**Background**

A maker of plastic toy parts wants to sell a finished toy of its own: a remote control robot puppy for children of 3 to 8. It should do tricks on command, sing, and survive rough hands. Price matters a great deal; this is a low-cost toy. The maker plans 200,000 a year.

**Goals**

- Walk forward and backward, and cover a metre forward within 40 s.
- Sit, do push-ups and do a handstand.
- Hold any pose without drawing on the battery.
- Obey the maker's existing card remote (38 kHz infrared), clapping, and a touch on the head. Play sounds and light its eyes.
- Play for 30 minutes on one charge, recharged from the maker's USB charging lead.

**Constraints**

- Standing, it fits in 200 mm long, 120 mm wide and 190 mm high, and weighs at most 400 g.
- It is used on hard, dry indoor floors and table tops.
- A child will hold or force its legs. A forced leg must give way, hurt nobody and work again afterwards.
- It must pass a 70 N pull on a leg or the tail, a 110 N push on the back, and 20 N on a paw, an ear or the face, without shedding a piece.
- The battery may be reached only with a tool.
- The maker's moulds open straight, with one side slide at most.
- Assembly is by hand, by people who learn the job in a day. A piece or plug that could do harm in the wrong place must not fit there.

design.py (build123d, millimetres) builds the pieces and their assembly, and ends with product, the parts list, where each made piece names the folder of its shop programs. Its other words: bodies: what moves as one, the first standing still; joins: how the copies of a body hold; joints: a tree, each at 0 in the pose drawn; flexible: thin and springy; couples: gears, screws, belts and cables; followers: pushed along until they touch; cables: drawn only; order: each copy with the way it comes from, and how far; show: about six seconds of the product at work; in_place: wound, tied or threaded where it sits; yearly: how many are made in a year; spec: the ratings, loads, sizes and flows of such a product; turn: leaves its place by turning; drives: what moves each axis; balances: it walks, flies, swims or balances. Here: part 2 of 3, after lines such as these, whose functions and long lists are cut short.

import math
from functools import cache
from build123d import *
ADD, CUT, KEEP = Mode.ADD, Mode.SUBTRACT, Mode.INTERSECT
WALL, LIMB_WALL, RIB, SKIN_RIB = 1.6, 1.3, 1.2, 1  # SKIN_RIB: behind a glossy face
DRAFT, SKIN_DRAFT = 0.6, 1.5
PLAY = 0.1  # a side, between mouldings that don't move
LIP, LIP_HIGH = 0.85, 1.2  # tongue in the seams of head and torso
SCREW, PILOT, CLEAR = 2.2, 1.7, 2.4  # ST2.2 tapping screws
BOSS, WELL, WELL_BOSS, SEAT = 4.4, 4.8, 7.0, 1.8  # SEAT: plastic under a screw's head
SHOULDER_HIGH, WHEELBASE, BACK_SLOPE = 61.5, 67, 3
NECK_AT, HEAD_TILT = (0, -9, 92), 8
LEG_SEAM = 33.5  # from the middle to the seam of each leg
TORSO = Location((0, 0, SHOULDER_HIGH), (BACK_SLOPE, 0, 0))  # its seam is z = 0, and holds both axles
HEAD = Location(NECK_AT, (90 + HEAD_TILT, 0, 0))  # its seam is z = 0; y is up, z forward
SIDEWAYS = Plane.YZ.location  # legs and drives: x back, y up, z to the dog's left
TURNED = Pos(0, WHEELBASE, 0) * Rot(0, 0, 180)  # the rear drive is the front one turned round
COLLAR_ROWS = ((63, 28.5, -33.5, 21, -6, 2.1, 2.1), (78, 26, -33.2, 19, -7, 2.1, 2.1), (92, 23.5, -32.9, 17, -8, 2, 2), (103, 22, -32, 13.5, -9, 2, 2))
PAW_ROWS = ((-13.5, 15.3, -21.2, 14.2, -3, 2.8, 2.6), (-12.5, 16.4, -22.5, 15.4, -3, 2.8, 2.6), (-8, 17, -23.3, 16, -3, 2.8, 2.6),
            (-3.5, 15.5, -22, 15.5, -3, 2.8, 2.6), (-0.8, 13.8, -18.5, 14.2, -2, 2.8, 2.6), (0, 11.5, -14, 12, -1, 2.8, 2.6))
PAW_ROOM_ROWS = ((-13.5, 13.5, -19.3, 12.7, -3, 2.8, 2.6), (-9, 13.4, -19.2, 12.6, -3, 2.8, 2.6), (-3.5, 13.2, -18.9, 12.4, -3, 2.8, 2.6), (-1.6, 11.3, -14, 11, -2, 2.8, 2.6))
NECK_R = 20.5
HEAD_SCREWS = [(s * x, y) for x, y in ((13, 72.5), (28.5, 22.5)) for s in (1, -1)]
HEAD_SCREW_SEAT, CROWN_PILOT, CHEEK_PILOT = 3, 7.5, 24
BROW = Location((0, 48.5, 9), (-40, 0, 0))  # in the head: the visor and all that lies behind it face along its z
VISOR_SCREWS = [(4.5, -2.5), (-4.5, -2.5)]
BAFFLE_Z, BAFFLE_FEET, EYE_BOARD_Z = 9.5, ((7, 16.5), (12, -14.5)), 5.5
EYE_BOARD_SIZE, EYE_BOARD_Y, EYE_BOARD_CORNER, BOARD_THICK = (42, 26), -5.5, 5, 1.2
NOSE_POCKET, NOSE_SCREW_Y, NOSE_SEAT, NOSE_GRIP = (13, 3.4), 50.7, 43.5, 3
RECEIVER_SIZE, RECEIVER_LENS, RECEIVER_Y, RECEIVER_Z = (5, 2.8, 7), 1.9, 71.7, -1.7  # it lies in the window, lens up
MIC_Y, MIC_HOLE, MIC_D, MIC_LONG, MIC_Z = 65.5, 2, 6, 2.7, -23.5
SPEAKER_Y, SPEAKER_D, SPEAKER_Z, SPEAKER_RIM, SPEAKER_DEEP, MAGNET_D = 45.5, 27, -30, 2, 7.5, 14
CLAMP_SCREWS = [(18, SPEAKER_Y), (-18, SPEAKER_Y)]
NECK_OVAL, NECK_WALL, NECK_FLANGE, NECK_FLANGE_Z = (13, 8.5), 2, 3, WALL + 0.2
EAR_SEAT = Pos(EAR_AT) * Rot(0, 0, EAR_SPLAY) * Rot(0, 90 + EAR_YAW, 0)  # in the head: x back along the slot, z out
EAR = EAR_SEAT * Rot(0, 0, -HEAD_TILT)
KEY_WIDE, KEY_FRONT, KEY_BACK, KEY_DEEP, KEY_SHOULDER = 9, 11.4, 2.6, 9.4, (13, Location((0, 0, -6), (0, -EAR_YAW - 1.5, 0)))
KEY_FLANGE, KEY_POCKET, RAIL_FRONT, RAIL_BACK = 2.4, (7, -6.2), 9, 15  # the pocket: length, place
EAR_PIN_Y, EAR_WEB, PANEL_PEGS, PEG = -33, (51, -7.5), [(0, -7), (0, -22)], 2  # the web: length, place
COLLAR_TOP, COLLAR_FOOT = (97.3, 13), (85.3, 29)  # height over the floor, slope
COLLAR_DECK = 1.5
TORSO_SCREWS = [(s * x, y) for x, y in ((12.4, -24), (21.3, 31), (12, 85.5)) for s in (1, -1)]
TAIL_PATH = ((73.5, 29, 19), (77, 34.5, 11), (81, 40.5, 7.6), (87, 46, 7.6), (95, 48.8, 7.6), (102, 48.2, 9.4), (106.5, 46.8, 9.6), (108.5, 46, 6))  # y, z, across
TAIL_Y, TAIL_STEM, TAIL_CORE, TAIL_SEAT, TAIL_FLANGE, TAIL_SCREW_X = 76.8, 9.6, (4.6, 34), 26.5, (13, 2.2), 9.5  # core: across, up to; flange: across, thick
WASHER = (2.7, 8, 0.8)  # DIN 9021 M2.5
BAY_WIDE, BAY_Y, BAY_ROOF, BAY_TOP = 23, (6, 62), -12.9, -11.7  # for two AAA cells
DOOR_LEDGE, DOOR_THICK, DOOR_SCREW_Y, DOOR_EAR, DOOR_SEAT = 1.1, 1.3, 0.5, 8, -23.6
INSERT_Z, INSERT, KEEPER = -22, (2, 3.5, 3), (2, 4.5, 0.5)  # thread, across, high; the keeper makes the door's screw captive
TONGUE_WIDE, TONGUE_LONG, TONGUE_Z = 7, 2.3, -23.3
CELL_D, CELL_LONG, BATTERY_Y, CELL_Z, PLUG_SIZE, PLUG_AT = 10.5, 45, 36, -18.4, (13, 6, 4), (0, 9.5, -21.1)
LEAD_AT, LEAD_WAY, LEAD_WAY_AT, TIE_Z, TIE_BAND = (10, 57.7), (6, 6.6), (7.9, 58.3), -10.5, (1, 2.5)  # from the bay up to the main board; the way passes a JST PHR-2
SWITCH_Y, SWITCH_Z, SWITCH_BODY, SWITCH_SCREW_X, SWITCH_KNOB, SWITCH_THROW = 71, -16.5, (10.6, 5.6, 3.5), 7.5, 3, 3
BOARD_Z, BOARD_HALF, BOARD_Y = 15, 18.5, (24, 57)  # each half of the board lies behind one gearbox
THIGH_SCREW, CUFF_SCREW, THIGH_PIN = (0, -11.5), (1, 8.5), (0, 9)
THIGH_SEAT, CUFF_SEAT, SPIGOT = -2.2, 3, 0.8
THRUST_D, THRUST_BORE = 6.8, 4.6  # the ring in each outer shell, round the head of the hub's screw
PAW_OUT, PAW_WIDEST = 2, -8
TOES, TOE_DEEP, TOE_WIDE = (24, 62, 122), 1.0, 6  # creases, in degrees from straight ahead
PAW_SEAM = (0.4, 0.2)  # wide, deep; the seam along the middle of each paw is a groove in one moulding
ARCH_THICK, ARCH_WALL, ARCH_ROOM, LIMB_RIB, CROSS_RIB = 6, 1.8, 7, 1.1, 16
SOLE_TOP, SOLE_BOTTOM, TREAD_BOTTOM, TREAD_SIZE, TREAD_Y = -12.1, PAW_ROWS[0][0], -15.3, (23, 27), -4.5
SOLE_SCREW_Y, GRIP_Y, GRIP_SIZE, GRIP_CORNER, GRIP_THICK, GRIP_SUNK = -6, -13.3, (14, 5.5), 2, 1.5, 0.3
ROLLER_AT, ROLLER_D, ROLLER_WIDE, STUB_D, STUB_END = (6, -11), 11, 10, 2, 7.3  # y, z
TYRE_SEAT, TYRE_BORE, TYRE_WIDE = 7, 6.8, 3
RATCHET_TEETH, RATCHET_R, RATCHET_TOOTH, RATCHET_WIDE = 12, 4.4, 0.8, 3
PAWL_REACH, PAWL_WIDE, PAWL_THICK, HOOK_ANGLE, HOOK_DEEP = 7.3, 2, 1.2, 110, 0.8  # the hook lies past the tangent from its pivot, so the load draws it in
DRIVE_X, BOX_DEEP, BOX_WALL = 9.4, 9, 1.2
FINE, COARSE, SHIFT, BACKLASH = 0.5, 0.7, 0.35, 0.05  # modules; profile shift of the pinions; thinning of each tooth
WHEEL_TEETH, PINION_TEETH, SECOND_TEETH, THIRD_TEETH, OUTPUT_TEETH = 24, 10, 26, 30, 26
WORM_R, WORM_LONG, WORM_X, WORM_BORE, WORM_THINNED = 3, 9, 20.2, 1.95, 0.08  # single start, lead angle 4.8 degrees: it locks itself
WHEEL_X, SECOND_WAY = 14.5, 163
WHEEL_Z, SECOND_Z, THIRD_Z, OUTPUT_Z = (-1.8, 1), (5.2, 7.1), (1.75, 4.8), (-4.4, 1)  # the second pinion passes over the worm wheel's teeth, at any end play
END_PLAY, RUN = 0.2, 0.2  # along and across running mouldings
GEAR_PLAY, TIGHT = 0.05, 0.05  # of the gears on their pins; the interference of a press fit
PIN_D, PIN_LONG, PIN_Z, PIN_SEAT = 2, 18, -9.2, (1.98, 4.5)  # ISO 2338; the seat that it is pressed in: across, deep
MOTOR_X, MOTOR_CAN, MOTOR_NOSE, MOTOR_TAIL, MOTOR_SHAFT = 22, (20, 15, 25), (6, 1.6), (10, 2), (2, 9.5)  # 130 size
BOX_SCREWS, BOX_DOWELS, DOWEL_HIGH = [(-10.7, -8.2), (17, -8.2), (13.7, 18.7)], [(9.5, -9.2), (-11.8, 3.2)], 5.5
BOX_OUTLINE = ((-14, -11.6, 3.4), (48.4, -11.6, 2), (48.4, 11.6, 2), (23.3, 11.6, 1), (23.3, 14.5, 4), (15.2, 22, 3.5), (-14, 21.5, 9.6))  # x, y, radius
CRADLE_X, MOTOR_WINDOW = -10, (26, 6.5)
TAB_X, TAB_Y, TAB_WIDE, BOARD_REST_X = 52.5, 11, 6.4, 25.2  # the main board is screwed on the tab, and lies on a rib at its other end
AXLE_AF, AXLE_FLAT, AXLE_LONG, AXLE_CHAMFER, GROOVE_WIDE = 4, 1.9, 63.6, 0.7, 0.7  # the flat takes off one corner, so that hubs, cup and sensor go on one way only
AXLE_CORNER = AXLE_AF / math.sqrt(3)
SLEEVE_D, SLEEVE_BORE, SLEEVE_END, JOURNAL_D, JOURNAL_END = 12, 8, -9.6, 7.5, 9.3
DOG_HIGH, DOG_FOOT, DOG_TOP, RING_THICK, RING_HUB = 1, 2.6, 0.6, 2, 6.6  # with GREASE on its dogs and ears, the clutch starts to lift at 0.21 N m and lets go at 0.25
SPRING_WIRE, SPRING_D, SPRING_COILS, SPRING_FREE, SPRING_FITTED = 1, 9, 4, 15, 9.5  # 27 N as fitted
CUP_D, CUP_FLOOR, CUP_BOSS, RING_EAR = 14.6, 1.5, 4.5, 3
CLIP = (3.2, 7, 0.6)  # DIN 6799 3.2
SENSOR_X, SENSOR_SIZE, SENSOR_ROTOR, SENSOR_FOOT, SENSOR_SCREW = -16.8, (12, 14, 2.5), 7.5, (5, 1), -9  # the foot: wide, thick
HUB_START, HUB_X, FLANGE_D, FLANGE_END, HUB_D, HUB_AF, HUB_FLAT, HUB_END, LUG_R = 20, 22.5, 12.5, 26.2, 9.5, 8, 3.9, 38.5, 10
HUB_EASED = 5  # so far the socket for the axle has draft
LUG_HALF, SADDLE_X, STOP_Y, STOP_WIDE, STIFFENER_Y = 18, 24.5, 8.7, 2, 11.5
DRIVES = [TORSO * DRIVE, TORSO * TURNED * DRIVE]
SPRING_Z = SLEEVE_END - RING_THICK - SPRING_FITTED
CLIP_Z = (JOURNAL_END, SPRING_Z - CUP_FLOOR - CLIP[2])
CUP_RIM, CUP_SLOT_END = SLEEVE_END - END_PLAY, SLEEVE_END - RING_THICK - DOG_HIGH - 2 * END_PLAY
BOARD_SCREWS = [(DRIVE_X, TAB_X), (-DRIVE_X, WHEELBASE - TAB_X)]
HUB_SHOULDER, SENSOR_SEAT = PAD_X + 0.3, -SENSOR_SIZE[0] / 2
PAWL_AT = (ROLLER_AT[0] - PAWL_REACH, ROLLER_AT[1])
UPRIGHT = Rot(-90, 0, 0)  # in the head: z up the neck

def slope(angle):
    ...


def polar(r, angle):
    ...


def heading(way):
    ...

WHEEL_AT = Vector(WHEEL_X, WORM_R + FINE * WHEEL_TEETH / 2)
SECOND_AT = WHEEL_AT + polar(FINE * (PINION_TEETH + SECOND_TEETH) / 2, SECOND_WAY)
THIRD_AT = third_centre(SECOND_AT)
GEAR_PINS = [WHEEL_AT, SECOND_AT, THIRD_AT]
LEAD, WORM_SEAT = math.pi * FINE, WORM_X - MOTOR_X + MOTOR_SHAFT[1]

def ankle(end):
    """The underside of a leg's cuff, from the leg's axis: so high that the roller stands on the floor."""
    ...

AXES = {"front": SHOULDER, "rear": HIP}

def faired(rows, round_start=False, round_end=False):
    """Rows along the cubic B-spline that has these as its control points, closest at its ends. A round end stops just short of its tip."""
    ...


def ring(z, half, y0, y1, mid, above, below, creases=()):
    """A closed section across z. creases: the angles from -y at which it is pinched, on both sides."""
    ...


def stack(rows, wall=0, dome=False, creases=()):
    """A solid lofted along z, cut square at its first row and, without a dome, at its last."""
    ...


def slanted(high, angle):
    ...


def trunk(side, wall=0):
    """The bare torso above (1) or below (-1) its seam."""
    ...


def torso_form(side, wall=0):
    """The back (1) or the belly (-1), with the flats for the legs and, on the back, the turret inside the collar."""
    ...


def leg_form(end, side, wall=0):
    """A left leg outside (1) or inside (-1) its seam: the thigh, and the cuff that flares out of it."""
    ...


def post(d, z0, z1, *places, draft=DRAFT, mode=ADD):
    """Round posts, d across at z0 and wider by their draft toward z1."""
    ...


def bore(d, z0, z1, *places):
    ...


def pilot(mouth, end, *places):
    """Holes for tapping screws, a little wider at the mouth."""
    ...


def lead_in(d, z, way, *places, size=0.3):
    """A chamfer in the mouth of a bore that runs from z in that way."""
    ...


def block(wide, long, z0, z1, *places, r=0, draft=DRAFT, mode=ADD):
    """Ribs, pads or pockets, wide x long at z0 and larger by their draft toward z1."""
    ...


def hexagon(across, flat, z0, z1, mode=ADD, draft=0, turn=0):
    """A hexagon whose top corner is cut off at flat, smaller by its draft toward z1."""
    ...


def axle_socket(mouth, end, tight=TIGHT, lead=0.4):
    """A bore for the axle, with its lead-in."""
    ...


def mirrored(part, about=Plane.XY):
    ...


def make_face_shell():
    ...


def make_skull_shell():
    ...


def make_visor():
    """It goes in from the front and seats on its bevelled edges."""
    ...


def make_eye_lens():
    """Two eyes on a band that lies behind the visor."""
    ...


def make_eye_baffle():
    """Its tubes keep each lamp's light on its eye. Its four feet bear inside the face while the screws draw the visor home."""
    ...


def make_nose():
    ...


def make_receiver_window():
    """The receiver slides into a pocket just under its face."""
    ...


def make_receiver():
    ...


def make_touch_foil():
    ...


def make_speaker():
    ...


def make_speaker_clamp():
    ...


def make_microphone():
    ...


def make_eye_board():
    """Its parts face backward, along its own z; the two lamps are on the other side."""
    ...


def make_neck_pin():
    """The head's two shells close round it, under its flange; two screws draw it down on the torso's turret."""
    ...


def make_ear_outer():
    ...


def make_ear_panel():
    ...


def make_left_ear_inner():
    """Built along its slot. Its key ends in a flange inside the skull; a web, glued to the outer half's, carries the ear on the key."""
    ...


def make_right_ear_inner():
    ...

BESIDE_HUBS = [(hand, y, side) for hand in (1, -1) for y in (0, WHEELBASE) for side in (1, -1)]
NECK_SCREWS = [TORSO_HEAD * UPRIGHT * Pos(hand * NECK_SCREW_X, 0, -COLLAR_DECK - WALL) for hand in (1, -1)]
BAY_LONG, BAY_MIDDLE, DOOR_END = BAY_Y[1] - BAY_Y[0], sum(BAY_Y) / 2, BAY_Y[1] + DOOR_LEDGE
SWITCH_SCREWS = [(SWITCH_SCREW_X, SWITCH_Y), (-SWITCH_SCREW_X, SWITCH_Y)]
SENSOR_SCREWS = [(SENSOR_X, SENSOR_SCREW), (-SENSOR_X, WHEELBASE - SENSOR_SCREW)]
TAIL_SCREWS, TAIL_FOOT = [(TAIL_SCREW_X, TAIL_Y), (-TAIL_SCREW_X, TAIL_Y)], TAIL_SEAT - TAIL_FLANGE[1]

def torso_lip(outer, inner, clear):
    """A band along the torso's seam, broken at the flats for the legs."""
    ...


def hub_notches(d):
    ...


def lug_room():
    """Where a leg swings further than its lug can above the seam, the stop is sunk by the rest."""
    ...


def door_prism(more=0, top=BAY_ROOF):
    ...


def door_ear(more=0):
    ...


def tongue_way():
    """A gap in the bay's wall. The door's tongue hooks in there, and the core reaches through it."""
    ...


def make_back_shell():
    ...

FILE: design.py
def make_belly_shell():
    bay_wall, units = DOOR_LEDGE + SKIN_RIB, (Location(), TURNED)
    with BuildPart() as inside:
        post(WELL_BOSS, 0, -32, *TORSO_SCREWS)
        block(SKIN_RIB, 8, -1.5, -32, *[(x, y + math.copysign(6.5, y)) for x, y in TORSO_SCREWS[:2] + TORSO_SCREWS[4:]])
        block(6, 2 * STOP_Y, 0, -32, *[(hand * (SADDLE_X + 3), y) for hand in (1, -1) for y in (0, WHEELBASE)])
        block(8, STOP_WIDE, 0, -32, *[(hand * (HUB_X + 4), y + side * STOP_Y) for hand, y, side in BESIDE_HUBS])
        block(BAY_WIDE + 2 * bay_wall, BAY_LONG + 2 * bay_wall, BAY_TOP, -32, (0, BAY_MIDDLE), r=3.5)
        block(DOOR_EAR + 3, DOOR_EAR + 4, INSERT_Z, -32, (0, DOOR_SCREW_Y + 0.5), r=3.5)
        post(2 * INSERT[1], INSERT_Z + INSERT[2], INSERT_Z, (0, DOOR_SCREW_Y))
        add(tongue_way(), mode=CUT)
        post(BOSS, TAB_Y, BAY_TOP, *BOARD_SCREWS)
        block(2 * BOX_DEEP + 3.2, RIB, BAY_TOP + 1.3, -32, *[unit * Pos(DRIVE_X, CRADLE_X) for unit in units])
        block(2 * BOX_DEEP + 2 * PLAY, 4, BAY_TOP, 0, *[unit * Pos(DRIVE_X, CRADLE_X) for unit in units], mode=CUT)
        post(BOSS, SENSOR_SEAT, -32, *SENSOR_SCREWS)
        block(SKIN_RIB, SENSOR_SIZE[0], SENSOR_SEAT, -32, *[unit * Pos(SENSOR_X, SENSOR_SCREW + SENSOR_SIZE[0] / 2 + 1) for unit in units])
        post(BOSS, SWITCH_Z, -32, *SWITCH_SCREWS)
    with BuildPart() as room:
        add(torso_form(-1, WALL))
        add(inside.part, mode=CUT)
    with BuildPart() as shell:
        add(torso_form(-1))
        add(room.part, mode=CUT)
        add(inside.part.split(Plane.XY))
        extrude(torso_lip(LIP, WALL - 0.05, 0.4), LIP_HIGH, dir=(0, 0, 1))
        add([hub_notches(FLANGE_D + 0.3), lug_room()], mode=CUT)
        post(WELL, -SEAT, -35, *TORSO_SCREWS, mode=CUT)
        bore(CLEAR, 0, -SEAT, *TORSO_SCREWS)
        block(BAY_WIDE - 0.3, BAY_LONG - 0.3, BAY_ROOF, -35, (0, BAY_MIDDLE), r=2, mode=CUT)
        block(BAY_WIDE / 2 + 4, RIB, PLUG_AT[2] + PLUG_SIZE[2] / 2 + PLAY, BAY_ROOF + 0.5, *[(1.5 - BAY_WIDE / 4, BATTERY_Y + end * (CELL_LONG / 2 + 1)) for end in (1, -1)])
        add(door_prism(PLAY) - trunk(-1, DOOR_THICK + 0.05), mode=CUT)
        add(door_ear(PLAY), mode=CUT)
        block(TONGUE_WIDE + 0.4, 2, -35, TONGUE_Z + 1, (0, DOOR_END + PLAY - 1), draft=0, mode=CUT)
        block(*LEAD_WAY, BAY_ROOF, BAY_TOP, LEAD_WAY_AT, r=1, draft=0, mode=CUT)
        bore(KEEPER[1] + 0.4, DOOR_SEAT, DOOR_SEAT + KEEPER[2] + 0.15, (0, DOOR_SCREW_Y))
        bore(INSERT[0] + 0.3, DOOR_SEAT, INSERT_Z, (0, DOOR_SCREW_Y))
        bore(INSERT[1] - 0.03, INSERT_Z, INSERT_Z + INSERT[2], (0, DOOR_SCREW_Y))
        pilot(TAB_Y, 1.5, *BOARD_SCREWS)
        post(PILOT + 0.3, 1.5, BAY_ROOF - 1, *BOARD_SCREWS, mode=CUT)
        pilot(SWITCH_Z, SWITCH_Z - 6.6, *SWITCH_SCREWS)
        pilot(SENSOR_SEAT, SENSOR_SEAT - 12.5, *SENSOR_SCREWS)
        block(SWITCH_KNOB + SWITCH_THROW + 0.6, SWITCH_KNOB + 0.6, SWITCH_Z, -30, (0, SWITCH_Y), r=0.5, draft=0, mode=CUT)
    return shell.part


def make_battery_door():
    with BuildPart() as blank:
        add(door_prism() - trunk(-1, DOOR_THICK))
        add(door_ear())
        block(TONGUE_WIDE, 1.8, TONGUE_Z + RIB, -30, (0, DOOR_END - 0.9), draft=0)
        block(BAY_WIDE - 7, RIB - 0.2, CELL_Z - CELL_D / 2 - 0.2, -30, *[(0, BATTERY_Y + share * CELL_LONG) for share in (-0.35, 0.1)])
        add(trunk(-1), mode=KEEP)
    with BuildPart() as door:
        add(blank.part)
        block(TONGUE_WIDE - 0.4, TONGUE_LONG + 1, TONGUE_Z + RIB, TONGUE_Z, (0, DOOR_END + (TONGUE_LONG - 1) / 2))
        bore(INSERT[0] + 0.3, DOOR_SEAT, -30, (0, DOOR_SCREW_Y))
        post(WELL, DOOR_SEAT - DOOR_THICK, -30, (0, DOOR_SCREW_Y), mode=CUT)
    return door.part


def make_collar():
    neck = Plane(HEAD * UPRIGHT)
    with BuildPart() as collar:
        add(stack(COLLAR_ROWS))
        split(bisect_by=slanted(*COLLAR_TOP), keep=Keep.BOTTOM)
        fillet(faces().sort_by(Axis.Z)[-1].edges(), 0.9)
        split(bisect_by=slanted(*COLLAR_FOOT))
        add(stack(COLLAR_ROWS, LIMB_WALL).split(neck.offset(-COLLAR_DECK), Keep.BOTTOM), mode=CUT)
        post(2 * NECK_R + 0.4, 0, 10, neck.location, draft=HEAD_TILT + 1, mode=CUT)
        with BuildSketch(Plane(neck.origin).offset(-6)):
            Ellipse(NECK_OVAL[0] + 0.2, NECK_OVAL[1] + 0.3)
        extrude(amount=12, mode=CUT)
    return collar.part


def make_tail():
    """Soft. It is drawn through the rump from inside until its skirt springs out; its flange stays inside, on two posts, under screws and washers."""
    path = faired([*TAIL_PATH, (*TAIL_PATH[-1][:2], 0)], round_end=True)
    spine = [Vector(0, y, z) for y, z, _ in path]
    ways = [spine[min(k + 1, len(spine) - 1)] - spine[max(k - 1, 0)] for k in range(len(spine))]
    with BuildPart() as stem:
        post(TAIL_STEM, TAIL_SEAT, 40, (0, TAIL_Y), draft=0)
        add(trunk(1, -0.2), mode=KEEP)
    with BuildPart() as tail:
        add(Solid.make_loft([Wire.make_circle(d / 2, Plane(at, x_dir=(0, way.Z, -way.Y), z_dir=way)) for at, way, (_, _, d) in zip(spine, ways, path)]))
        add(trunk(1), mode=CUT)
        add(stem.part)
        with BuildSketch(Plane.XY.offset(TAIL_FOOT)):
            with Locations((0, TAIL_Y)):
                Circle(TAIL_FLANGE[0] / 2)
                SlotCenterToCenter(2 * TAIL_SCREW_X, WASHER[1])
            with Locations(*TAIL_SCREWS):
                Circle(BOSS / 2, mode=CUT)
        extrude(amount=TAIL_FLANGE[1])
        post(TAIL_CORE[0], TAIL_CORE[1], TAIL_FOOT, (0, TAIL_Y), mode=CUT)
    return tail.part


def make_main_board():
    near, far = BOARD_Y
    with BuildPart() as board:
        with BuildSketch():
            for unit in (Location(), TURNED):
                with Locations(unit * Pos(BOARD_HALF / 2, (near + far) / 2)):
                    Rectangle(BOARD_HALF, far - near)
            fillet(vertices(), 1)
            with Locations(*BOARD_SCREWS):
                Circle(CLEAR / 2, mode=CUT)
        extrude(amount=BOARD_THICK)
    return board.part


def make_battery():
    with BuildPart() as pack:
        with BuildSketch(Plane.XZ):
            SlotCenterToCenter(CELL_D, CELL_D)
        extrude(amount=CELL_LONG / 2, both=True)
        fillet(edges().filter_by(Plane.XZ), 1)
    return pack.part


def make_battery_plug():
    """Plug and socket, mated. They lie before the battery. The dog's lead runs the length of the bay, so they come 45 mm out of the belly."""
    with BuildPart() as plug:
        Box(*PLUG_SIZE)
        fillet(edges().filter_by(Axis.X), 0.8)
    return plug.part


def make_cable_tie():
    """It binds the supply leads to a post of the main board, so that a pull on the plug doesn't reach the board."""
    (thick, wide), (x, y) = TIE_BAND, BOARD_SCREWS[0]
    post_r, lead = BOSS / 2 + (TAB_Y - TIE_Z) * slope(DRAFT), Vector(LEAD_AT) - Vector(x, y)
    with BuildPart() as tie:
        for more, mode in ((thick, ADD), (0, CUT)):
            with BuildSketch(Plane.XY.rotated((0, 0, heading(lead)))):
                Circle(post_r + more)
                with Locations((lead.length, 0)):
                    Circle(1.1 + more)
                Polygon(*[(at, side * (r + more)) for at, r, side in ((0, post_r, 1), (0, post_r, -1), (lead.length, 1.1, -1), (lead.length, 1.1, 1))], align=None)
            extrude(amount=wide, mode=mode)
        block(3, 3.5, 0, wide + 1, (-post_r - thick / 2 - 1.5, 0), draft=0)
    return tie.part


def make_switch_case():
    wide, long, high = SWITCH_BODY
    with BuildPart() as case:
        block(2 * SWITCH_SCREW_X + 4.4, long, 0, 0.5, r=1, draft=0)
        block(wide, long, 0.5, 0.5 + high, draft=0)
        bore(CLEAR, 0, 0.5, *[(x, 0) for x, _ in SWITCH_SCREWS])
        block(SWITCH_KNOB + SWITCH_THROW, SWITCH_KNOB + 0.1, 0, 2.5, draft=0, mode=CUT)
        block(SWITCH_KNOB + SWITCH_THROW + 0.4, SWITCH_KNOB + 1.1, 0.5, 2.5, draft=0, mode=CUT)
    return case.part


def make_switch_slider():
    with BuildPart() as slider:
        block(SWITCH_KNOB, SWITCH_KNOB, -9, 0.55, draft=0)
        block(SWITCH_KNOB, SWITCH_KNOB + 1, 0.55, 2.45, draft=0)
    return slider.part


# ---- Legs and paws

def cuff_screw(end):
    return ankle(end) * Pos(*CUFF_SCREW)


def paw_notch(end, side):
    """Where the paw's arch comes up through the floor of the cuff."""
    with BuildPart() as notch:
        block(WELL_BOSS + 2 * ARCH_WALL + 0.3, 5, PAW_OUT + side * (ARCH_THICK / 2 + PLAY), -side, ankle(end) * Pos(CUFF_SCREW[0], 1.2))
    return notch.part


@cache
def leg_outer(end):
    """While the closed leg is pressed on its axle, a ring bears on the hub's socket and takes the force past the thin walls."""
    socket_top = HUB_END - LEG_SEAM + LIMB_WALL
    with BuildPart() as thrust_ring:
        post(THRUST_D, socket_top + PLAY, 16)
        post(THRUST_BORE, 16, socket_top, mode=CUT)
    with BuildPart() as room:
        add(leg_form(end, 1, LIMB_WALL))
        add(thrust_ring.part, mode=CUT)
        post(BOSS, 0, 16, THIGH_SCREW, mode=CUT)
        post(BOSS - 0.4, 0, 16, THIGH_PIN, mode=CUT)
        post(BOSS, CUFF_SEAT + SEAT, 16, cuff_screw(end), mode=CUT)
    with BuildPart() as shell:
        add(leg_form(end, 1))
        add(room.part, mode=CUT)
        post(BOSS - 0.1, -SPIGOT, 0, THIGH_SCREW)
        post(PEG, 5.5, 0, THIGH_PIN, mode=CUT)
        lead_in(PEG + PLAY, 0, 1, THIGH_PIN)
        pilot(-SPIGOT, 9, THIGH_SCREW)
        pilot(CUFF_SEAT + SEAT, 12.3, cuff_screw(end))
        add(paw_notch(end, 1), mode=CUT)
    return shell.part


@cache
def leg_inner(end):
    """It carries the leg: it is tight on the hub's taper, and a spine runs from that socket to the boss that the paw hangs on."""
    cuff = cuff_screw(end).position
    spine, reach = Rot(0, 0, heading(cuff)), cuff.length
    mouth, socket, socket_boss, cuff_top = HUB_SHOULDER - LEG_SEAM, HUB_END - LEG_SEAM, HUB_AF + 4.2, CUFF_SEAT + SEAT
    with BuildPart() as bosses:
        post(socket_boss, socket + LIMB_WALL, -8, spine)
        post(WELL_BOSS - 0.2, cuff_top, -14, cuff_screw(end))
        post(WELL_BOSS, 0, -8, THIGH_SCREW)
        post(BOSS - 0.8, 0, -8, THIGH_PIN)
        block(reach - ARCH_ROOM - socket_boss / 3, LIMB_RIB, socket + LIMB_WALL - 0.2, -14, spine * Pos((reach - ARCH_ROOM + socket_boss / 3) / 2, 0))
        block(CROSS_RIB, LIMB_RIB, PAW_OUT - ARCH_THICK / 2 - 0.4, -14, Pos(cuff) * spine)
        block(CROSS_RIB, LIMB_RIB, -0.2, -14, THIGH_SCREW)
        block(LIMB_RIB, -THIGH_SCREW[1], -0.2, -14, (0, THIGH_SCREW[1] / 2))
    with BuildPart() as room:
        add(leg_form(end, -1, LIMB_WALL))
        add(bosses.part, mode=CUT)
    with BuildPart() as shell:
        add(leg_form(end, -1))
        add(room.part, mode=CUT)
        add(bosses.part.split(Plane.XY))
        post(PEG - 0.1, 2.5, 0, THIGH_PIN)
        hexagon(HUB_AF, HUB_FLAT, mouth, socket, CUT, DRAFT, BACK_SLOPE)
        hexagon(HUB_AF + 1.8, HUB_FLAT + 0.9, mouth, mouth + 1.5, CUT, 35, BACK_SLOPE)
        post(WELL, THIGH_SEAT, -10, THIGH_SCREW, mode=CUT)
        post(WELL - 0.2, CUFF_SEAT, -15, cuff_screw(end), mode=CUT)
        bore(CLEAR, socket, socket + LIMB_WALL)
        bore(CLEAR, THIGH_SEAT, cuff_top, THIGH_SCREW, cuff_screw(end))
        bore(BOSS + PLAY, -SPIGOT, 0, THIGH_SCREW)
        add(paw_notch(end, -1), mode=CUT)
    return shell.part


def make_front_left_outer():
    return leg_outer("front")


def make_front_left_inner():
    return leg_inner("front")


def make_rear_left_outer():
    return leg_outer("rear")


def make_rear_left_inner():
    return leg_inner("rear")


def make_front_right_outer():
    return mirrored(leg_outer("front"))


def make_front_right_inner():
    return mirrored(leg_inner("front"))


def make_rear_right_outer():
    return mirrored(leg_outer("rear"))


def make_rear_right_inner():
    return mirrored(leg_inner("rear"))


def arch_opening():
    """The cuff's boss passes through it. The core forms it, through a window in the top of the paw."""
    (y, z), r = CUFF_SCREW, WELL_BOSS / 2 + 0.05
    with BuildPart() as opening:
        with BuildSketch(Plane.YZ):
            with BuildLine():
                top = ThreePointArc((y + r, z), (y, z + r), (y - r, z))
                Polyline(top @ 1, (y - r - 0.15, -3), (y + r + 0.15, -3), top @ 0)
            make_face()
        extrude(amount=ARCH_THICK, both=True)
        block(ARCH_THICK - 0.1, 4 * r, z + 2 * r, -3, (0, y), mode=KEEP)
    return opening.part


def make_paw():
    (arch_y, arch_z), (pin_y, pin_z), arch_r = CUFF_SCREW, ROLLER_AT, WELL_BOSS / 2 + ARCH_WALL
    with BuildPart() as arch:
        with BuildSketch(Plane.YZ):
            with BuildLine():
                top = ThreePointArc((arch_y + arch_r - 0.1, arch_z), (arch_y, arch_z + arch_r), (arch_y - arch_r + 0.1, arch_z))
                Polyline(top @ 1, (arch_y - arch_r, -0.5), (arch_y + arch_r, -0.5), top @ 0)
            make_face()
        extrude(amount=ARCH_THICK, both=True)
        block(ARCH_THICK - 0.35, 4 * arch_r, arch_z + arch_r + 1, -1, (0, arch_y), mode=KEEP)
    with BuildPart() as room:
        add(stack(PAW_ROOM_ROWS))
        post(BOSS, SOLE_TOP, 0, (0, SOLE_SCREW_Y), mode=CUT)
        block(RIB + 0.2, 20, SOLE_TOP, 0, *[(hand * (ROLLER_WIDE / 2 + 1.1), pin_y) for hand in (1, -1)], mode=CUT)
    with BuildPart() as seam:
        block(PAW_SEAM[0], 60, SOLE_BOTTOM, 0, draft=0)
        add(stack(PAW_ROWS, PAW_SEAM[1], creases=TOES), mode=CUT)
        block(2, 2 * arch_r + 2, -1, 0, (0, arch_y), draft=0, mode=CUT)
    with BuildPart() as paw:
        add(stack(PAW_ROWS, creases=TOES))
        add(seam.part, mode=CUT)
        add(arch.part)
        add([room.part, arch_opening()], mode=CUT)
        pilot(SOLE_TOP, -3, (0, SOLE_SCREW_Y))
        with BuildSketch(Plane.YZ):
            with Locations((pin_y, pin_z - 1.05), (PAWL_AT[0], pin_z - 1.05)):
                SlotCenterToCenter(2, STUB_D + RUN, rotation=90)
        extrude(amount=STUB_END, both=True, mode=CUT)
    return paw.part


def sole_pocket():
    with BuildPart() as pocket:
        block(GRIP_SIZE[0] + 2, GRIP_SIZE[1] + 1, TREAD_BOTTOM + GRIP_SUNK + LIMB_WALL, SOLE_TOP, (0, GRIP_Y + 0.5), r=GRIP_CORNER + 1)
    return pocket.part


def make_sole():
    _, half, front, back, *rest = PAW_ROOM_ROWS[0]
    with BuildPart() as sole:
        extrude(Face(ring(SOLE_BOTTOM, half - 0.15, front + 0.15, back - 0.15, *rest)), SOLE_TOP - SOLE_BOTTOM, dir=(0, 0, 1))
        block(TREAD_SIZE[0] - 0.6, TREAD_SIZE[1] - 0.6, TREAD_BOTTOM, SOLE_BOTTOM, (0, TREAD_Y), r=8, draft=10)
        block(ROLLER_WIDE + 0.8, ROLLER_D + 4.8, SOLE_TOP, TREAD_BOTTOM, (0, ROLLER_AT[0] + 2), r=0.5, mode=CUT)
        block(GRIP_SIZE[0] + 0.2, GRIP_SIZE[1] + 0.2, TREAD_BOTTOM + GRIP_SUNK, TREAD_BOTTOM, (0, GRIP_Y), r=GRIP_CORNER, mode=CUT)
        add(sole_pocket(), mode=CUT)
        post(WELL, SOLE_TOP - RIB, TREAD_BOTTOM, (0, SOLE_SCREW_Y), mode=CUT)
        bore(CLEAR, SOLE_TOP, TREAD_BOTTOM, (0, SOLE_SCREW_Y))
    return sole.part


def make_grip_pad():
    with BuildPart() as pad:
        with BuildSketch():
            RectangleRounded(*GRIP_SIZE, GRIP_CORNER)
        extrude(amount=GRIP_THICK)
    return pad.part


def make_roller():
    """Its stub axles run in slots of the paw, over the sole. The ratchet between its tyres has square teeth, so it goes in either way round."""
    r, half, hub, land = TYRE_SEAT / 2, ROLLER_WIDE / 2, STUB_D / 2 + 0.4, RATCHET_WIDE / 2
    with BuildPart() as roller:
        with BuildSketch(Plane.XZ):
            Polygon((0, 0), (r, 0), (r, half - 0.4), (r - 0.4, half), (r - 0.95, half), (r - 1, land), (hub + 0.05, land), (hub, half), (0, half), align=None)
            mirror(about=Plane.YZ.rotated((0, 0, 90)))
        revolve(axis=Axis.Z)
        with BuildSketch(Plane.XY.offset(-land)):
            with PolarLocations(RATCHET_R, RATCHET_TEETH):
                Rectangle(RATCHET_R - r + 0.5, RATCHET_TOOTH, align=(Align.MAX, Align.CENTER))
        extrude(amount=RATCHET_WIDE)
        post(STUB_D, -STUB_END, STUB_END, draft=0)
        chamfer(edges().group_by(Axis.Z)[0] + edges().group_by(Axis.Z)[-1], 0.3)
    return roller.part


def make_tyre():
    """It is stretched on its seat."""
    with BuildPart() as tyre:
        post(ROLLER_D, 0, TYRE_WIDE, draft=0)
        bore(TYRE_BORE, 0, TYRE_WIDE)
    return tyre.part


def make_pawl():
    """Its weight lays its hook in the ratchet. Rolling forward, the teeth lift it by its ramp; backward they catch its face. Its heel stops on the sole when the paw is upside down."""
    wheel, tip, rim = Vector(PAWL_REACH, 0), RATCHET_R - HOOK_DEEP, RATCHET_R + 0.3
    back, stub = rim + PAWL_THICK, STUB_D / 2
    with BuildPart() as pawl:
        with BuildSketch(Plane.XY.offset(-PAWL_WIDE / 2)):
            with BuildLine():
                under = RadiusArc(wheel + polar(rim, 155), wheel + polar(rim, HOOK_ANGLE), rim)
                hook = Polyline(under @ 1, *[wheel + polar(r, HOOK_ANGLE - turn) for r, turn in ((tip, 0), (tip, 4), (rim + 0.4, 20), (back, 20))])
                over = RadiusArc(hook @ 1, wheel + polar(back, 140), -back)
                Polyline(over @ 1, (-stub / 2, stub / 2), (stub / 2, -stub / 2), under @ 0)
            make_face()
        extrude(amount=PAWL_WIDE)
        post(STUB_D, -STUB_END, STUB_END, draft=0)
        chamfer(edges().group_by(Axis.Z)[0] + edges().group_by(Axis.Z)[-1], 0.3)
        for hand in (1, -1):
            block(1.9, 0.9, hand * (ROLLER_WIDE / 2 + RUN), 0, (-1.05, 0.2))
    return pawl.part


# ---- Drive

def teeth(module, count, shift, z0, z1):
    """Involute teeth of 20 degrees, the first on +x."""
    pitch, angle = module * count / 2, math.radians(20)
    base, root, tip = pitch * math.cos(angle), pitch + module * (shift - 1.25), pitch + module * min(shift + 1, 1.25)
    thick = module * (math.pi / 2 + 2 * shift * math.tan(angle)) - BACKLASH

    def flank(r, hand):
        roll = math.acos(min(base / r, 1))
        return polar(r, hand * math.degrees(thick / (2 * pitch) + math.tan(angle) - angle - math.tan(roll) + roll))

    start, outline = max(base, root), []
    tooth = [Edge.make_three_point_arc(*(flank(r, hand) for r in (start, (start + tip) / 2, tip))) for hand in (-1, 1)]
    tooth += [Edge.make_line(flank(tip, -1), flank(tip, 1)), Edge.make_line(flank(root, 1), flank(root, -1).rotate(Axis.Z, 360 / count))]
    tooth += [Edge.make_line(flank(root, hand), flank(base, hand)) for hand in (-1, 1) if root < base]
    for k in range(count):
        outline += [edge.rotate(Axis.Z, 360 * k / count) for edge in tooth]
    extrude(Pos(0, 0, z0) * Face(Wire(outline)), z1 - z0, dir=(0, 0, 1))


def meshed(turn, count, at, other_count, other_at):
    """The turn at which a gear at other_at meshes with one that stands at this turn."""
    way = heading(other_at - at)
    return (way + 180 - (180 - count * (way - turn)) / other_count) % 360

THIRD_TURN = meshed(0, OUTPUT_TEETH, Vector(), PINION_TEETH, THIRD_AT)
SECOND_TURN = meshed(THIRD_TURN, THIRD_TEETH, THIRD_AT, PINION_TEETH, SECOND_AT)
WHEEL_TURN = meshed(SECOND_TURN, SECOND_TEETH, SECOND_AT, PINION_TEETH, WHEEL_AT)
WORM_TURN = (WHEEL_TURN - 270) * WHEEL_TEETH - 360 * (WORM_X - WHEEL_X) / LEAD
GEAR_SPANS = [(WHEEL_Z[0], SECOND_Z[1]), (THIRD_Z[0], SECOND_Z[1]), (OUTPUT_Z[0] - 0.4, THIRD_Z[1])]
ALONG_MOTOR = Plane((0, 0, 0), x_dir=(0, 1, 0), z_dir=(-1, 0, 0)).location


def make_worm():
    """It is pressed on until the shaft meets the floor of its bore."""
    root, tip, flank = WORM_R - 1.25 * FINE, WORM_R + FINE, slope(20)
    half = (LEAD / 2 + WORM_THINNED) / 2
    with BuildPart() as turn:
        with BuildSketch(Plane.XZ):
            Polygon(*[(r, hand * (half + (r - WORM_R) * flank)) for r, hand in ((root, -1), (tip + 0.1, -1), (tip + 0.1, 1), (root, 1))], align=None)
        sweep(path=Edge.make_helix(LEAD, LEAD, WORM_R), is_frenet=True)
    with BuildPart() as worm:
        with Locations(Rot(0, 0, 90)):
            post(2 * tip, 0, WORM_LONG, draft=0)
        for k in range(-1, math.ceil(WORM_LONG / LEAD) + 1):
            add(Pos(0, 0, k * LEAD) * turn.part, mode=CUT)
        bore(WORM_BORE, 0, WORM_SEAT)
        lead_in(WORM_BORE, 0, 1)
    return worm.part


def gear_bore(z0, z1):
    bore(PIN_D + GEAR_PLAY, z0, z1)
    lead_in(PIN_D + GEAR_PLAY, z0, 1)


def make_worm_wheel():
    with BuildPart() as gear:
        teeth(FINE, WHEEL_TEETH, 0, *WHEEL_Z)
        post(FINE * (PINION_TEETH + 3), SECOND_Z[0] - 3 * END_PLAY, WHEEL_Z[1])
        teeth(FINE, PINION_TEETH, SHIFT, SECOND_Z[0] - 3 * END_PLAY, SECOND_Z[1])
        gear_bore(*GEAR_SPANS[0])
    return gear.part


def make_second_gear():
    with BuildPart() as gear:
        teeth(FINE, SECOND_TEETH, -SHIFT, *SECOND_Z)
        teeth(FINE, PINION_TEETH, SHIFT, GEAR_SPANS[1][0], SECOND_Z[0])
        gear_bore(*GEAR_SPANS[1])
    return gear.part


def make_third_gear():
    with BuildPart() as gear:
        teeth(FINE, THIRD_TEETH, -SHIFT, *THIRD_Z)
        teeth(COARSE, PINION_TEETH, SHIFT, GEAR_SPANS[2][0], THIRD_Z[0])
        gear_bore(*GEAR_SPANS[2])
    return gear.part


def dogs(high):
    """Three bars across the clutch's face. Their sloping flanks lift the ring against its spring under overload."""
    top = DOG_FOOT + (DOG_TOP - DOG_FOOT) * high / DOG_HIGH
    with BuildPart() as bars:
        for turn in (0, 60, 120):
            with BuildSketch(Plane(Pos(0, 0, SLEEVE_END) * Rot(0, 0, turn) * Plane.XZ.location)):
                Polygon((-DOG_FOOT / 2, 0), (DOG_FOOT / 2, 0), (top / 2, high), (-top / 2, high), align=None)
            extrude(amount=SLEEVE_D, both=True)
    return bars.part


def make_output_gear():
    """It is free on the axle, and drives it through the clutch's ring and cup."""
    with BuildPart() as gear:
        teeth(COARSE, OUTPUT_TEETH, -SHIFT, *OUTPUT_Z)
        post(SLEEVE_D - 0.1, SLEEVE_END, OUTPUT_Z[0])
        post(JOURNAL_D + 1.2, SECOND_Z[1], OUTPUT_Z[1])
        post(JOURNAL_D - 0.05, JOURNAL_END, SECOND_Z[1])
        chamfer(edges().group_by(Axis.Z)[-1], 0.3)
        post(SLEEVE_BORE, OUTPUT_Z[1] - 2, SLEEVE_END, mode=CUT)
        post(2 * AXLE_CORNER + 0.15, JOURNAL_END, SLEEVE_END, mode=CUT)
        add(dogs(DOG_HIGH + 0.1), mode=CUT)
    return gear.part


def make_clutch_ring():
    """Its two ears slide in the cup's slots, so far from the axis that their friction can't hold it against the dogs."""
    back = SLEEVE_END - RING_THICK
    with BuildPart() as ring_:
        add(dogs(DOG_HIGH))
        post(SLEEVE_D - 0.5, SLEEVE_END + 2, SLEEVE_END, mode=KEEP)
        post(SLEEVE_D - 0.3, SLEEVE_END, back)
        block(CUP_D, RING_EAR, SLEEVE_END, back, draft=0)
        post(SLEEVE_BORE - 0.5, SLEEVE_END + 3, SLEEVE_END)
        post(RING_HUB, back - 3, back)
        post(2 * AXLE_CORNER + 0.15, back - 3, SLEEVE_END + 3, mode=CUT)
        lead_in(2 * AXLE_CORNER + 0.3, SLEEVE_END + 3, -1)
    return ring_.part


def cup_slots():
    with BuildPart() as slots:
        block(CUP_D + 2, RING_EAR + PLAY, CUP_SLOT_END, CUP_RIM)
    return slots.part


def make_clutch_cup():
    """Tight on the axle. It seats the spring, and takes the torque from the ring."""
    with BuildPart() as cup:
        post(CUP_D - 0.25, SPRING_Z - CUP_FLOOR, CUP_RIM)
        post(SLEEVE_D - 0.1, SPRING_Z, CUP_RIM, mode=CUT)
        post(RING_HUB, SPRING_Z + CUP_BOSS, SPRING_Z)
        add(cup_slots(), mode=CUT)
        axle_socket(SPRING_Z + CUP_BOSS, SPRING_Z - CUP_FLOOR)
    return cup.part


def make_clutch_spring():
    with BuildPart() as spring:
        post(SPRING_D, 0, SPRING_FITTED, draft=0)
        bore(SPRING_D - 2 * SPRING_WIRE, 0, SPRING_FITTED)
    return spring.part


GROOVES = [CLIP_Z[0] + DRIVE_X + CLIP[2], -CLIP_Z[1] - DRIVE_X]  # their outer flanks, from the axle's middle; the spring presses both clips outward


def make_axle():
    """Both ends are grooved alike, so it goes in either way round."""
    half, corner = AXLE_LONG / 2, AXLE_CORNER
    with BuildPart() as axle:
        hexagon(AXLE_AF, AXLE_FLAT, -half, half, turn=-90)
        with BuildSketch(Plane.XZ):
            for hand in (1, -1):
                Polygon((corner - AXLE_CHAMFER, hand * half), (corner + 1, hand * half), (corner + 1, hand * (half - AXLE_CHAMFER - 1)), align=None)
            with Locations(*[(CLIP[0] / 2, hand * (z - GROOVE_WIDE / 2)) for z in GROOVES for hand in (1, -1)]):
                Rectangle(AXLE_AF, GROOVE_WIDE, align=(Align.MIN, Align.CENTER))
        revolve(axis=Axis.Z, mode=CUT)
    return axle.part


def make_leg_hub():
    """Tight on the axle's hexagon. The back shell drops behind its flange and keeps it on; its lug meets the belly's stops."""
    with BuildPart() as hub:
        with BuildSketch(Plane.XY.offset(HUB_X)):
            Polygon((0, 0), polar(LUG_R, 90 - LUG_HALF), (0, LUG_R), polar(LUG_R, 90 + LUG_HALF), align=None)
        extrude(amount=FLANGE_END - HUB_X, taper=DRAFT)
        post(FLANGE_D - 0.05, FLANGE_END, HUB_X)
        post(HUB_D - 0.5, HUB_START, HUB_X)
        post(HUB_D - 0.05, HUB_SHOULDER, FLANGE_END)
        hexagon(HUB_AF + TIGHT, HUB_FLAT + TIGHT / 2, HUB_SHOULDER, HUB_END, draft=DRAFT)
        chamfer(faces().sort_by(Axis.Z)[-1].edges(), 0.4)
        axle_socket(HUB_START, AXLE_LONG / 2)
        eased = 2 * HUB_EASED * slope(DRAFT) - TIGHT
        hexagon(AXLE_AF + eased, AXLE_FLAT + eased / 2, HUB_START, HUB_START + HUB_EASED + 0.2, CUT, DRAFT)
        pilot(HUB_END, AXLE_LONG / 2 + 1)
    return hub.part


def box_tray(side, wall):
    with BuildSketch() as outline:
        Polygon(*[corner[:2] for corner in BOX_OUTLINE], align=None)
        for x, y, r in BOX_OUTLINE:
            fillet(vertices().sort_by_distance((x, y))[0], r)
        if wall:
            offset(amount=-wall, kind=Kind.INTERSECTION)
    with BuildPart() as tray:
        extrude(outline.sketch, BOX_DEEP - wall, taper=DRAFT)
    return tray.part if side > 0 else mirrored(tray.part)


def motor_seats():
    with BuildPart() as seats:
        post(MOTOR_NOSE[0] + PLAY, -MOTOR_X, 2 - MOTOR_X, ALONG_MOTOR, draft=0)
        post(MOTOR_TAIL[0] + PLAY, -MOTOR_X - MOTOR_CAN[2], -MOTOR_X - MOTOR_CAN[2] - 3, ALONG_MOTOR, draft=0)
        post(CLEAR, TAB_Y - 1, BOARD_Z + 1, Pos(TAB_X, 0) * Rot(-90, 0, 0), draft=0)
    return seats.part


def gearbox_half(side):
    """The base (-1) has the pins pressed in, and takes the screws; its two dowels find the lid (1) before the pins do. The motor's flats lie in windows."""
    floor, (window_x, window_z), pins = side * BOX_DEEP, MOTOR_WINDOW, [tuple(at) for at in GEAR_PINS]
    bearing, shoulder = (JOURNAL_D, SECOND_Z[1] + END_PLAY) if side > 0 else (SLEEVE_D, OUTPUT_Z[0] - END_PLAY)
    mouths = [span[side > 0] + side * END_PLAY for span in GEAR_SPANS]
    with BuildPart() as room:
        add(box_tray(side, BOX_WALL))
        post(BOSS + 0.2, 0, floor, *BOX_SCREWS, mode=CUT)
        post(BOSS - 0.4 if side > 0 else PEG + 1, 0, floor, *BOX_DOWELS, mode=CUT)
        for at, mouth in zip(pins, mouths):
            if side * mouth > 0:
                post(BOSS - 0.4, mouth, floor, at, mode=CUT)
        post(bearing + 2.6, shoulder, floor, mode=CUT)
        block(RIB, 17, 0, floor, (MOTOR_X - PLAY - RIB / 2, -3.3), mode=CUT)
    with BuildPart() as half:
        add(box_tray(side, 0))
        block(TAB_X - window_x - 15.8, BOARD_Z - TAB_Y, side * TAB_WIDE / 2, 0, (TAB_X + TAB_WIDE / 2 - (TAB_X - window_x - 15.8) / 2, (BOARD_Z + TAB_Y) / 2), draft=0)
        block(RIB, BOARD_Z - TAB_Y - 0.2, side * (BOX_DEEP - 1), 0, (BOARD_REST_X, (BOARD_Z + TAB_Y) / 2))
        add(room.part, mode=CUT)
        block(40, 40, side * window_z, 2 * floor, (window_x + 20, 0), mode=CUT)
        add(motor_seats(), mode=CUT)
        post(bearing + RUN, shoulder, floor, mode=CUT)
        lead_in(bearing + RUN, shoulder, side)
        pin_floor = PIN_Z + PIN_LONG + END_PLAY if side > 0 else PIN_Z
        post(BOSS, pin_floor + side, floor - side / 2, *pins)
        if side > 0:
            post(CLEAR, floor, 0, *BOX_SCREWS, mode=CUT)
            post(PEG, floor - BOX_WALL, 0, *BOX_DOWELS, mode=CUT)
            lead_in(PEG + 0.15, 0, 1, *BOX_DOWELS)
        else:
            post(BOSS - 0.4, mouths[1], floor + 1, pins[1])
            post(PEG - 0.1, DOWEL_HIGH, 0, *BOX_DOWELS)
            chamfer(edges().group_by(Axis.Z)[-1], 0.4)
            pilot(0, floor + 1, *BOX_SCREWS)
        for at, mouth in zip(pins, mouths):
            bore(PIN_D + GEAR_PLAY if side > 0 else PIN_SEAT[0], mouth, pin_floor, at)
            if abs(mouth - pin_floor) > PIN_SEAT[1]:
                post(PIN_D, pin_floor - side * PIN_SEAT[1], mouth, at, draft=0.5, mode=CUT)
            lead_in(PIN_D + PLAY, mouth, side, at, size=0.4)
    return half.part


def make_gearbox_base():
    return gearbox_half(-1)


def make_gearbox_lid():
    return gearbox_half(1)


def make_motor_can():
    """130 size: 20 x 15 x 25."""
    across, flats, long = MOTOR_CAN
    with BuildPart() as can:
        with BuildSketch():
            Circle(across / 2)
            Rectangle(across + 1, flats, mode=KEEP)
        extrude(amount=-long)
        post(MOTOR_NOSE[0], 0, MOTOR_NOSE[1], draft=0)
        post(MOTOR_TAIL[0], -long, -long - MOTOR_TAIL[1], draft=0)
        bore(MOTOR_SHAFT[0] + 0.04, MOTOR_NOSE[1], -long - 1)
        bore(flats - 2, -3, 5 - long)
    return can.part


def make_motor_rotor():
    with BuildPart() as rotor:
        post(MOTOR_SHAFT[0], MOTOR_SHAFT[1], -MOTOR_CAN[2] - 0.9, draft=0)
        post(MOTOR_CAN[1] - 3, -3.1, 5.1 - MOTOR_CAN[2], draft=0)
    return rotor.part


def make_sensor_case():
    """Its foot is screwed on a post of the belly."""
    (wide, long, thick), (foot_wide, foot_thick) = SENSOR_SIZE, SENSOR_FOOT
    with BuildPart() as case:
        block(wide, long, -thick / 2, thick / 2, (0, (long - wide) / 2), r=1.5, draft=0)
        with BuildSketch(Plane.ZX.offset(SENSOR_SEAT)):
            with Locations((0, SENSOR_SCREW + 1)):
                SlotCenterToCenter(2, foot_wide, rotation=90)
            with Locations((0, SENSOR_SCREW)):
                Circle(CLEAR / 2, mode=CUT)
        extrude(amount=foot_thick)
        bore(SENSOR_ROTOR + 0.1, -thick / 2, thick / 2)
        bore(SENSOR_ROTOR + 1.6, -0.5, 0.5)
    return case.part


def make_sensor_rotor():
    """Its bore grips the axle without play."""
    thick = SENSOR_SIZE[2]
    with BuildPart() as rotor:
        post(SENSOR_ROTOR, -thick / 2, thick / 2, draft=0)
        post(SENSOR_ROTOR + 1.5, -0.45, 0.45, draft=0)
        axle_socket(thick / 2, -thick / 2, tight=0, lead=0.3)
    return rotor.part


# ---- Standard parts

def make_screw(long, d=SCREW, head=(4.2, 1.8), point=1.8):
    """Pan head with a cross recess."""
    with BuildPart() as screw:
        with BuildSketch(Plane.XZ):
            Polygon((0, -long), (max(d / 2 - point / 2, 0.2), -long), (d / 2, point - long), (d / 2, 0), (head[0] / 2, 0), (head[0] / 2, head[1] * 0.55), (head[0] / 3, head[1]), (0, head[1]), align=None)
        revolve(axis=Axis.Z)
        for turn in (0, 90):
            block(d, 0.5, head[1] - 1, head[1], Rot(0, 0, turn), draft=0, mode=CUT)
    return screw.part


def make_insert():
    thread, across, high = INSERT
    with BuildPart() as insert:
        post(across, 0, high, draft=0)
        chamfer(edges().filter_by(GeomType.CIRCLE), 0.2)
        bore(thread, 0, high)
    return insert.part


def make_washer(hole, across, thick):
    with BuildPart() as washer:
        post(across, 0, thick, draft=0)
        bore(hole, 0, thick)
    return washer.part


def make_clip():
    groove, across, thick = CLIP
    with BuildPart() as clip:
        with BuildSketch():
            Circle(across / 2)
            Circle(groove / 2, mode=CUT)
            Rectangle(across, groove - 0.5, align=(Align.MIN, Align.CENTER), mode=CUT)
        extrude(amount=thick)
    return clip.part


def make_pin():
    with BuildPart() as pin:
        post(PIN_D, 0, PIN_LONG, draft=0)
        chamfer(edges().filter_by(GeomType.CIRCLE), 0.2)
    return pin.part


# ---- Where everything sits

def opposite(place):
    """The same place on the dog's other side."""
    plane, across = Plane(place), lambda v: Vector(-v.X, v.Y, v.Z)
    return Plane(across(plane.origin), x_dir=-across(plane.x_dir), z_dir=across(plane.z_dir)).location


def spots(frame, points, z, way=-1):
    """Screws whose heads bear at z and whose shanks point that way."""
    return [frame * Pos(x, y, z) * Rot(180 * (way > 0), 0, 0) for x, y in points]


RATCHET_TURN = HOOK_ANGLE + math.degrees(math.asin((RATCHET_TOOTH / 2 + 0.25) / (RATCHET_R - HOOK_DEEP)))  # the hook lies between two teeth
ENDS, HANDS = ("front", "rear"), {"left": 1, "right": -1}
LIMBS = [(end, side) for end in ENDS for side in HANDS]
LEGS = [Pos(HANDS[side] * LEG_SEAM, AXES[end].Y, AXES[end].Z) * SIDEWAYS for end, side in LIMBS]
PAWS = [leg * ankle(end) * Pos(0, 0, HANDS[side] * PAW_OUT) * Rot(-90, 0, 0) * Rot(0, 0, -90) for leg, (end, side) in zip(LEGS, LIMBS)]
ROLLERS = [paw * Pos(0, *ROLLER_AT) * SIDEWAYS * Rot(0, 0, RATCHET_TURN) for paw in PAWS]
PAWLS = [paw * Pos(0, *PAWL_AT) * SIDEWAYS for paw in PAWS[2:]]
HUBS = [TORSO * Pos(0, y) * Rot(0, 0, turn) * SIDEWAYS for y in (0, WHEELBASE) for turn in (0, 180)]
EARS, EAR_SEATS = ([HEAD * place, HEAD * opposite(place)] for place in (EAR, EAR_SEAT))
MOTORS = [drive * Pos(MOTOR_X, 0) * ALONG_MOTOR for drive in DRIVES]
SENSORS = [drive * Pos(0, 0, SENSOR_X - DRIVE_X) for drive in DRIVES]
NECK = HEAD * UPRIGHT
VISOR = HEAD * BROW
EYE_BOARD = VISOR * Pos(0, EYE_BOARD_Y, EYE_BOARD_Z) * Rot(0, 180, 0)
MAIN_BOARD = TORSO * Pos(0, 0, BOARD_Z)
SWITCH = TORSO * Pos(0, SWITCH_Y, SWITCH_Z)
PIN_PLACES = [drive * Pos(at.X, at.Y, PIN_Z) for drive in DRIVES for at in GEAR_PINS]

SCREWS = {length: {} for length in (6.5, 9.5, 13, 16)}  # by length, and by what they hold
SCREWS[6.5]["switch"] = spots(TORSO, SWITCH_SCREWS, SWITCH_Z + 0.5)
SCREWS[6.5]["speaker"] = spots(HEAD, CLAMP_SCREWS, SPEAKER_Z + SPEAKER_DEEP + LIMB_WALL)
SCREWS[6.5]["sensors"] = spots(TORSO, SENSOR_SCREWS, SENSOR_SEAT + SENSOR_FOOT[1])
SCREWS[6.5]["tail"] = spots(TORSO, TAIL_SCREWS, TAIL_FOOT - WASHER[2], 1)
SCREWS[9.5]["head"], SCREWS[16]["head"] = (spots(HEAD, some, -HEAD_SCREW_SEAT, 1) for some in (HEAD_SCREWS[:2], HEAD_SCREWS[2:]))
SCREWS[9.5]["nose"] = spots(HEAD, [(0, NOSE_SCREW_Y)], NOSE_SEAT - NOSE_GRIP, 1)
SCREWS[9.5]["neck"] = [TORSO * place * Rot(180, 0, 0) for place in NECK_SCREWS]
SCREWS[9.5]["torso"], SCREWS[16]["torso"] = (spots(TORSO, some, -SEAT, 1) for some in (TORSO_SCREWS[:2], TORSO_SCREWS[2:]))
SCREWS[13]["visor"] = spots(VISOR, VISOR_SCREWS, EYE_BOARD_Z - BOARD_THICK, 1)
SCREWS[13]["board"] = spots(TORSO, BOARD_SCREWS, BOARD_Z + BOARD_THICK)
for k in range(2):
    SCREWS[16]["ear", k] = spots(EARS[k], [(0, 0)], -KEY_DEEP - KEY_FLANGE, 1)
    SCREWS[16]["gearbox", k] = spots(DRIVES[k], BOX_SCREWS, BOX_DEEP)
for k, (end, side) in enumerate(LIMBS):
    hand = HANDS[side]
    SCREWS[6.5]["hub", k] = spots(LEGS[k], [(0, 0)], hand * (HUB_END - LEG_SEAM + LIMB_WALL), -hand)
    SCREWS[6.5]["cuff", k] = spots(LEGS[k] * ankle(end), [CUFF_SCREW], hand * CUFF_SEAT, hand)
    SCREWS[6.5]["sole", k] = spots(PAWS[k], [(0, SOLE_SCREW_Y)], SOLE_TOP - RIB, 1)
    SCREWS[9.5]["thigh", k] = spots(LEGS[k], [THIGH_SCREW], hand * THIGH_SEAT, hand)


def screws(*uses):
    """The names of the screws that hold these."""
    return [f"Screw {length:g}-{n}" for length, held in SCREWS.items()
            for n, use in enumerate((use for use, places in held.items() for _ in places), 1) if use in uses]


def screw_places(length):
    return [place for places in SCREWS[length].values() for place in places]


if __name__ == "__main__":
    back_shell, belly_shell, battery_door, collar, tail = make_back_shell(), make_belly_shell(), make_battery_door(), make_collar(), make_tail()
    face_shell, skull_shell, visor, nose, neck_pin = make_face_shell(), make_skull_shell(), make_visor(), make_nose(), make_neck_pin()
    eye_lens, eye_baffle, eye_board, receiver_window = make_eye_lens(), make_eye_baffle(), make_eye_board(), make_receiver_window()
    speaker, speaker_clamp, microphone, touch_foil, receiver = make_speaker(), make_speaker_clamp(), make_microphone(), make_touch_foil(), make_receiver()
    ear_outer, ear_panel, left_ear_inner, right_ear_inner = make_ear_outer(), make_ear_panel(), make_left_ear_inner(), make_right_ear_inner()
    front_left_outer, front_left_inner, rear_left_outer, rear_left_inner = make_front_left_outer(), make_front_left_inner(), make_rear_left_outer(), make_rear_left_inner()
    front_right_outer, front_right_inner, rear_right_outer, rear_right_inner = make_front_right_outer(), make_front_right_inner(), make_rear_right_outer(), make_rear_right_inner()
    paw, sole, grip_pad, roller, tyre, pawl, leg_hub = make_paw(), make_sole(), make_grip_pad(), make_roller(), make_tyre(), make_pawl(), make_leg_hub()
    gearbox_base, gearbox_lid, axle = make_gearbox_base(), make_gearbox_lid(), make_axle()
    clutch_ring, clutch_cup, clutch_spring = make_clutch_ring(), make_clutch_cup(), make_clutch_spring()
    worm, worm_wheel, second_gear, third_gear, output_gear = make_worm(), make_worm_wheel(), make_second_gear(), make_third_gear(), make_output_gear()
    motor_can, motor_rotor, sensor_case, sensor_rotor = make_motor_can(), make_motor_rotor(), make_sensor_case(), make_sensor_rotor()
    main_board, battery, battery_plug, switch_case, switch_slider = make_main_board(), make_battery(), make_battery_plug(), make_switch_case(), make_switch_slider()
    pin, clip, insert, cable_tie, keeper, tail_washer = make_pin(), make_clip(), make_insert(), make_cable_tie(), make_washer(*KEEPER), make_washer(*WASHER)
    screw, door_screw = {length: make_screw(length) for length in SCREWS}, make_screw(6, INSERT[0], (4, 1.6), 0.3)
    assembly = Compound(children=[
        TORSO * belly_shell,  # Belly shell-1
        TORSO * back_shell,  # Back shell-1
        TORSO * battery_door,  # Battery door-1
        TORSO * tail,  # Tail-1
        *[TORSO * Pos(x, y, TAIL_FOOT - WASHER[2]) * tail_washer for x, y in TAIL_SCREWS],  # Tail washer
        Location() * collar,  # Collar-1
        NECK * neck_pin,  # Neck pin-1
        HEAD * face_shell,  # Face shell-1
        HEAD * skull_shell,  # Skull shell-1
        VISOR * visor,  # Visor-1
        HEAD * nose,  # Nose-1
        VISOR * eye_lens,  # Eye lens-1
        VISOR * eye_baffle,  # Eye baffle-1
        EYE_BOARD * eye_board,  # Eye board-1
        HEAD * receiver_window,  # Receiver window-1
        HEAD * Pos(0, RECEIVER_Y, RECEIVER_Z) * receiver,  # Receiver-1
        HEAD * touch_foil,  # Touch foil-1
        HEAD * Pos(0, SPEAKER_Y, SPEAKER_Z) * speaker,  # Speaker-1
        HEAD * Pos(0, SPEAKER_Y, SPEAKER_Z + SPEAKER_DEEP) * speaker_clamp,  # Speaker clamp-1
        HEAD * Pos(0, MIC_Y, MIC_Z) * microphone,  # Microphone-1
        *[ear * ear_outer for ear in EARS],  # Ear outer
        *[ear * ear_panel for ear in EARS],  # Ear panel
        EAR_SEATS[0] * left_ear_inner,  # Left ear inner-1
        EAR_SEATS[1] * right_ear_inner,  # Right ear inner-1
        LEGS[0] * front_left_outer,  # Front left outer-1
        LEGS[0] * front_left_inner,  # Front left inner-1
        LEGS[1] * front_right_outer,  # Front right outer-1
        LEGS[1] * front_right_inner,  # Front right inner-1
        LEGS[2] * rear_left_outer,  # Rear left outer-1
        LEGS[2] * rear_left_inner,  # Rear left inner-1
        LEGS[3] * rear_right_outer,  # Rear right outer-1
        LEGS[3] * rear_right_inner,  # Rear right inner-1
        *[place * leg_hub for place in HUBS],  # Leg hub
        *[place * paw for place in PAWS],  # Paw
        *[place * sole for place in PAWS],  # Sole
        *[place * Pos(0, GRIP_Y, TREAD_BOTTOM + GRIP_SUNK - GRIP_THICK) * grip_pad for place in PAWS[:2]],  # Grip pad
        *[place * roller for place in ROLLERS],  # Roller
        *[place * Pos(0, 0, z) * tyre for place in ROLLERS for z in (RATCHET_WIDE / 2, -RATCHET_WIDE / 2 - TYRE_WIDE)],  # Tyre
        *[place * pawl for place in PAWLS],  # Pawl
        *[drive * gearbox_base for drive in DRIVES],  # Gearbox base
        *[drive * gearbox_lid for drive in DRIVES],  # Gearbox lid
        *[place * motor_can for place in MOTORS],  # Motor can
        *[place * motor_rotor for place in MOTORS],  # Motor rotor
        *[drive * Pos(WORM_X, 0) * ALONG_MOTOR * Rot(0, 0, WORM_TURN) * worm for drive in DRIVES],  # Worm
        *[drive * Pos(WHEEL_AT) * Rot(0, 0, WHEEL_TURN) * worm_wheel for drive in DRIVES],  # Worm wheel
        *[drive * Pos(SECOND_AT) * Rot(0, 0, SECOND_TURN) * second_gear for drive in DRIVES],  # Second gear
        *[drive * Pos(THIRD_AT) * Rot(0, 0, THIRD_TURN) * third_gear for drive in DRIVES],  # Third gear
        *[drive * output_gear for drive in DRIVES],  # Output gear
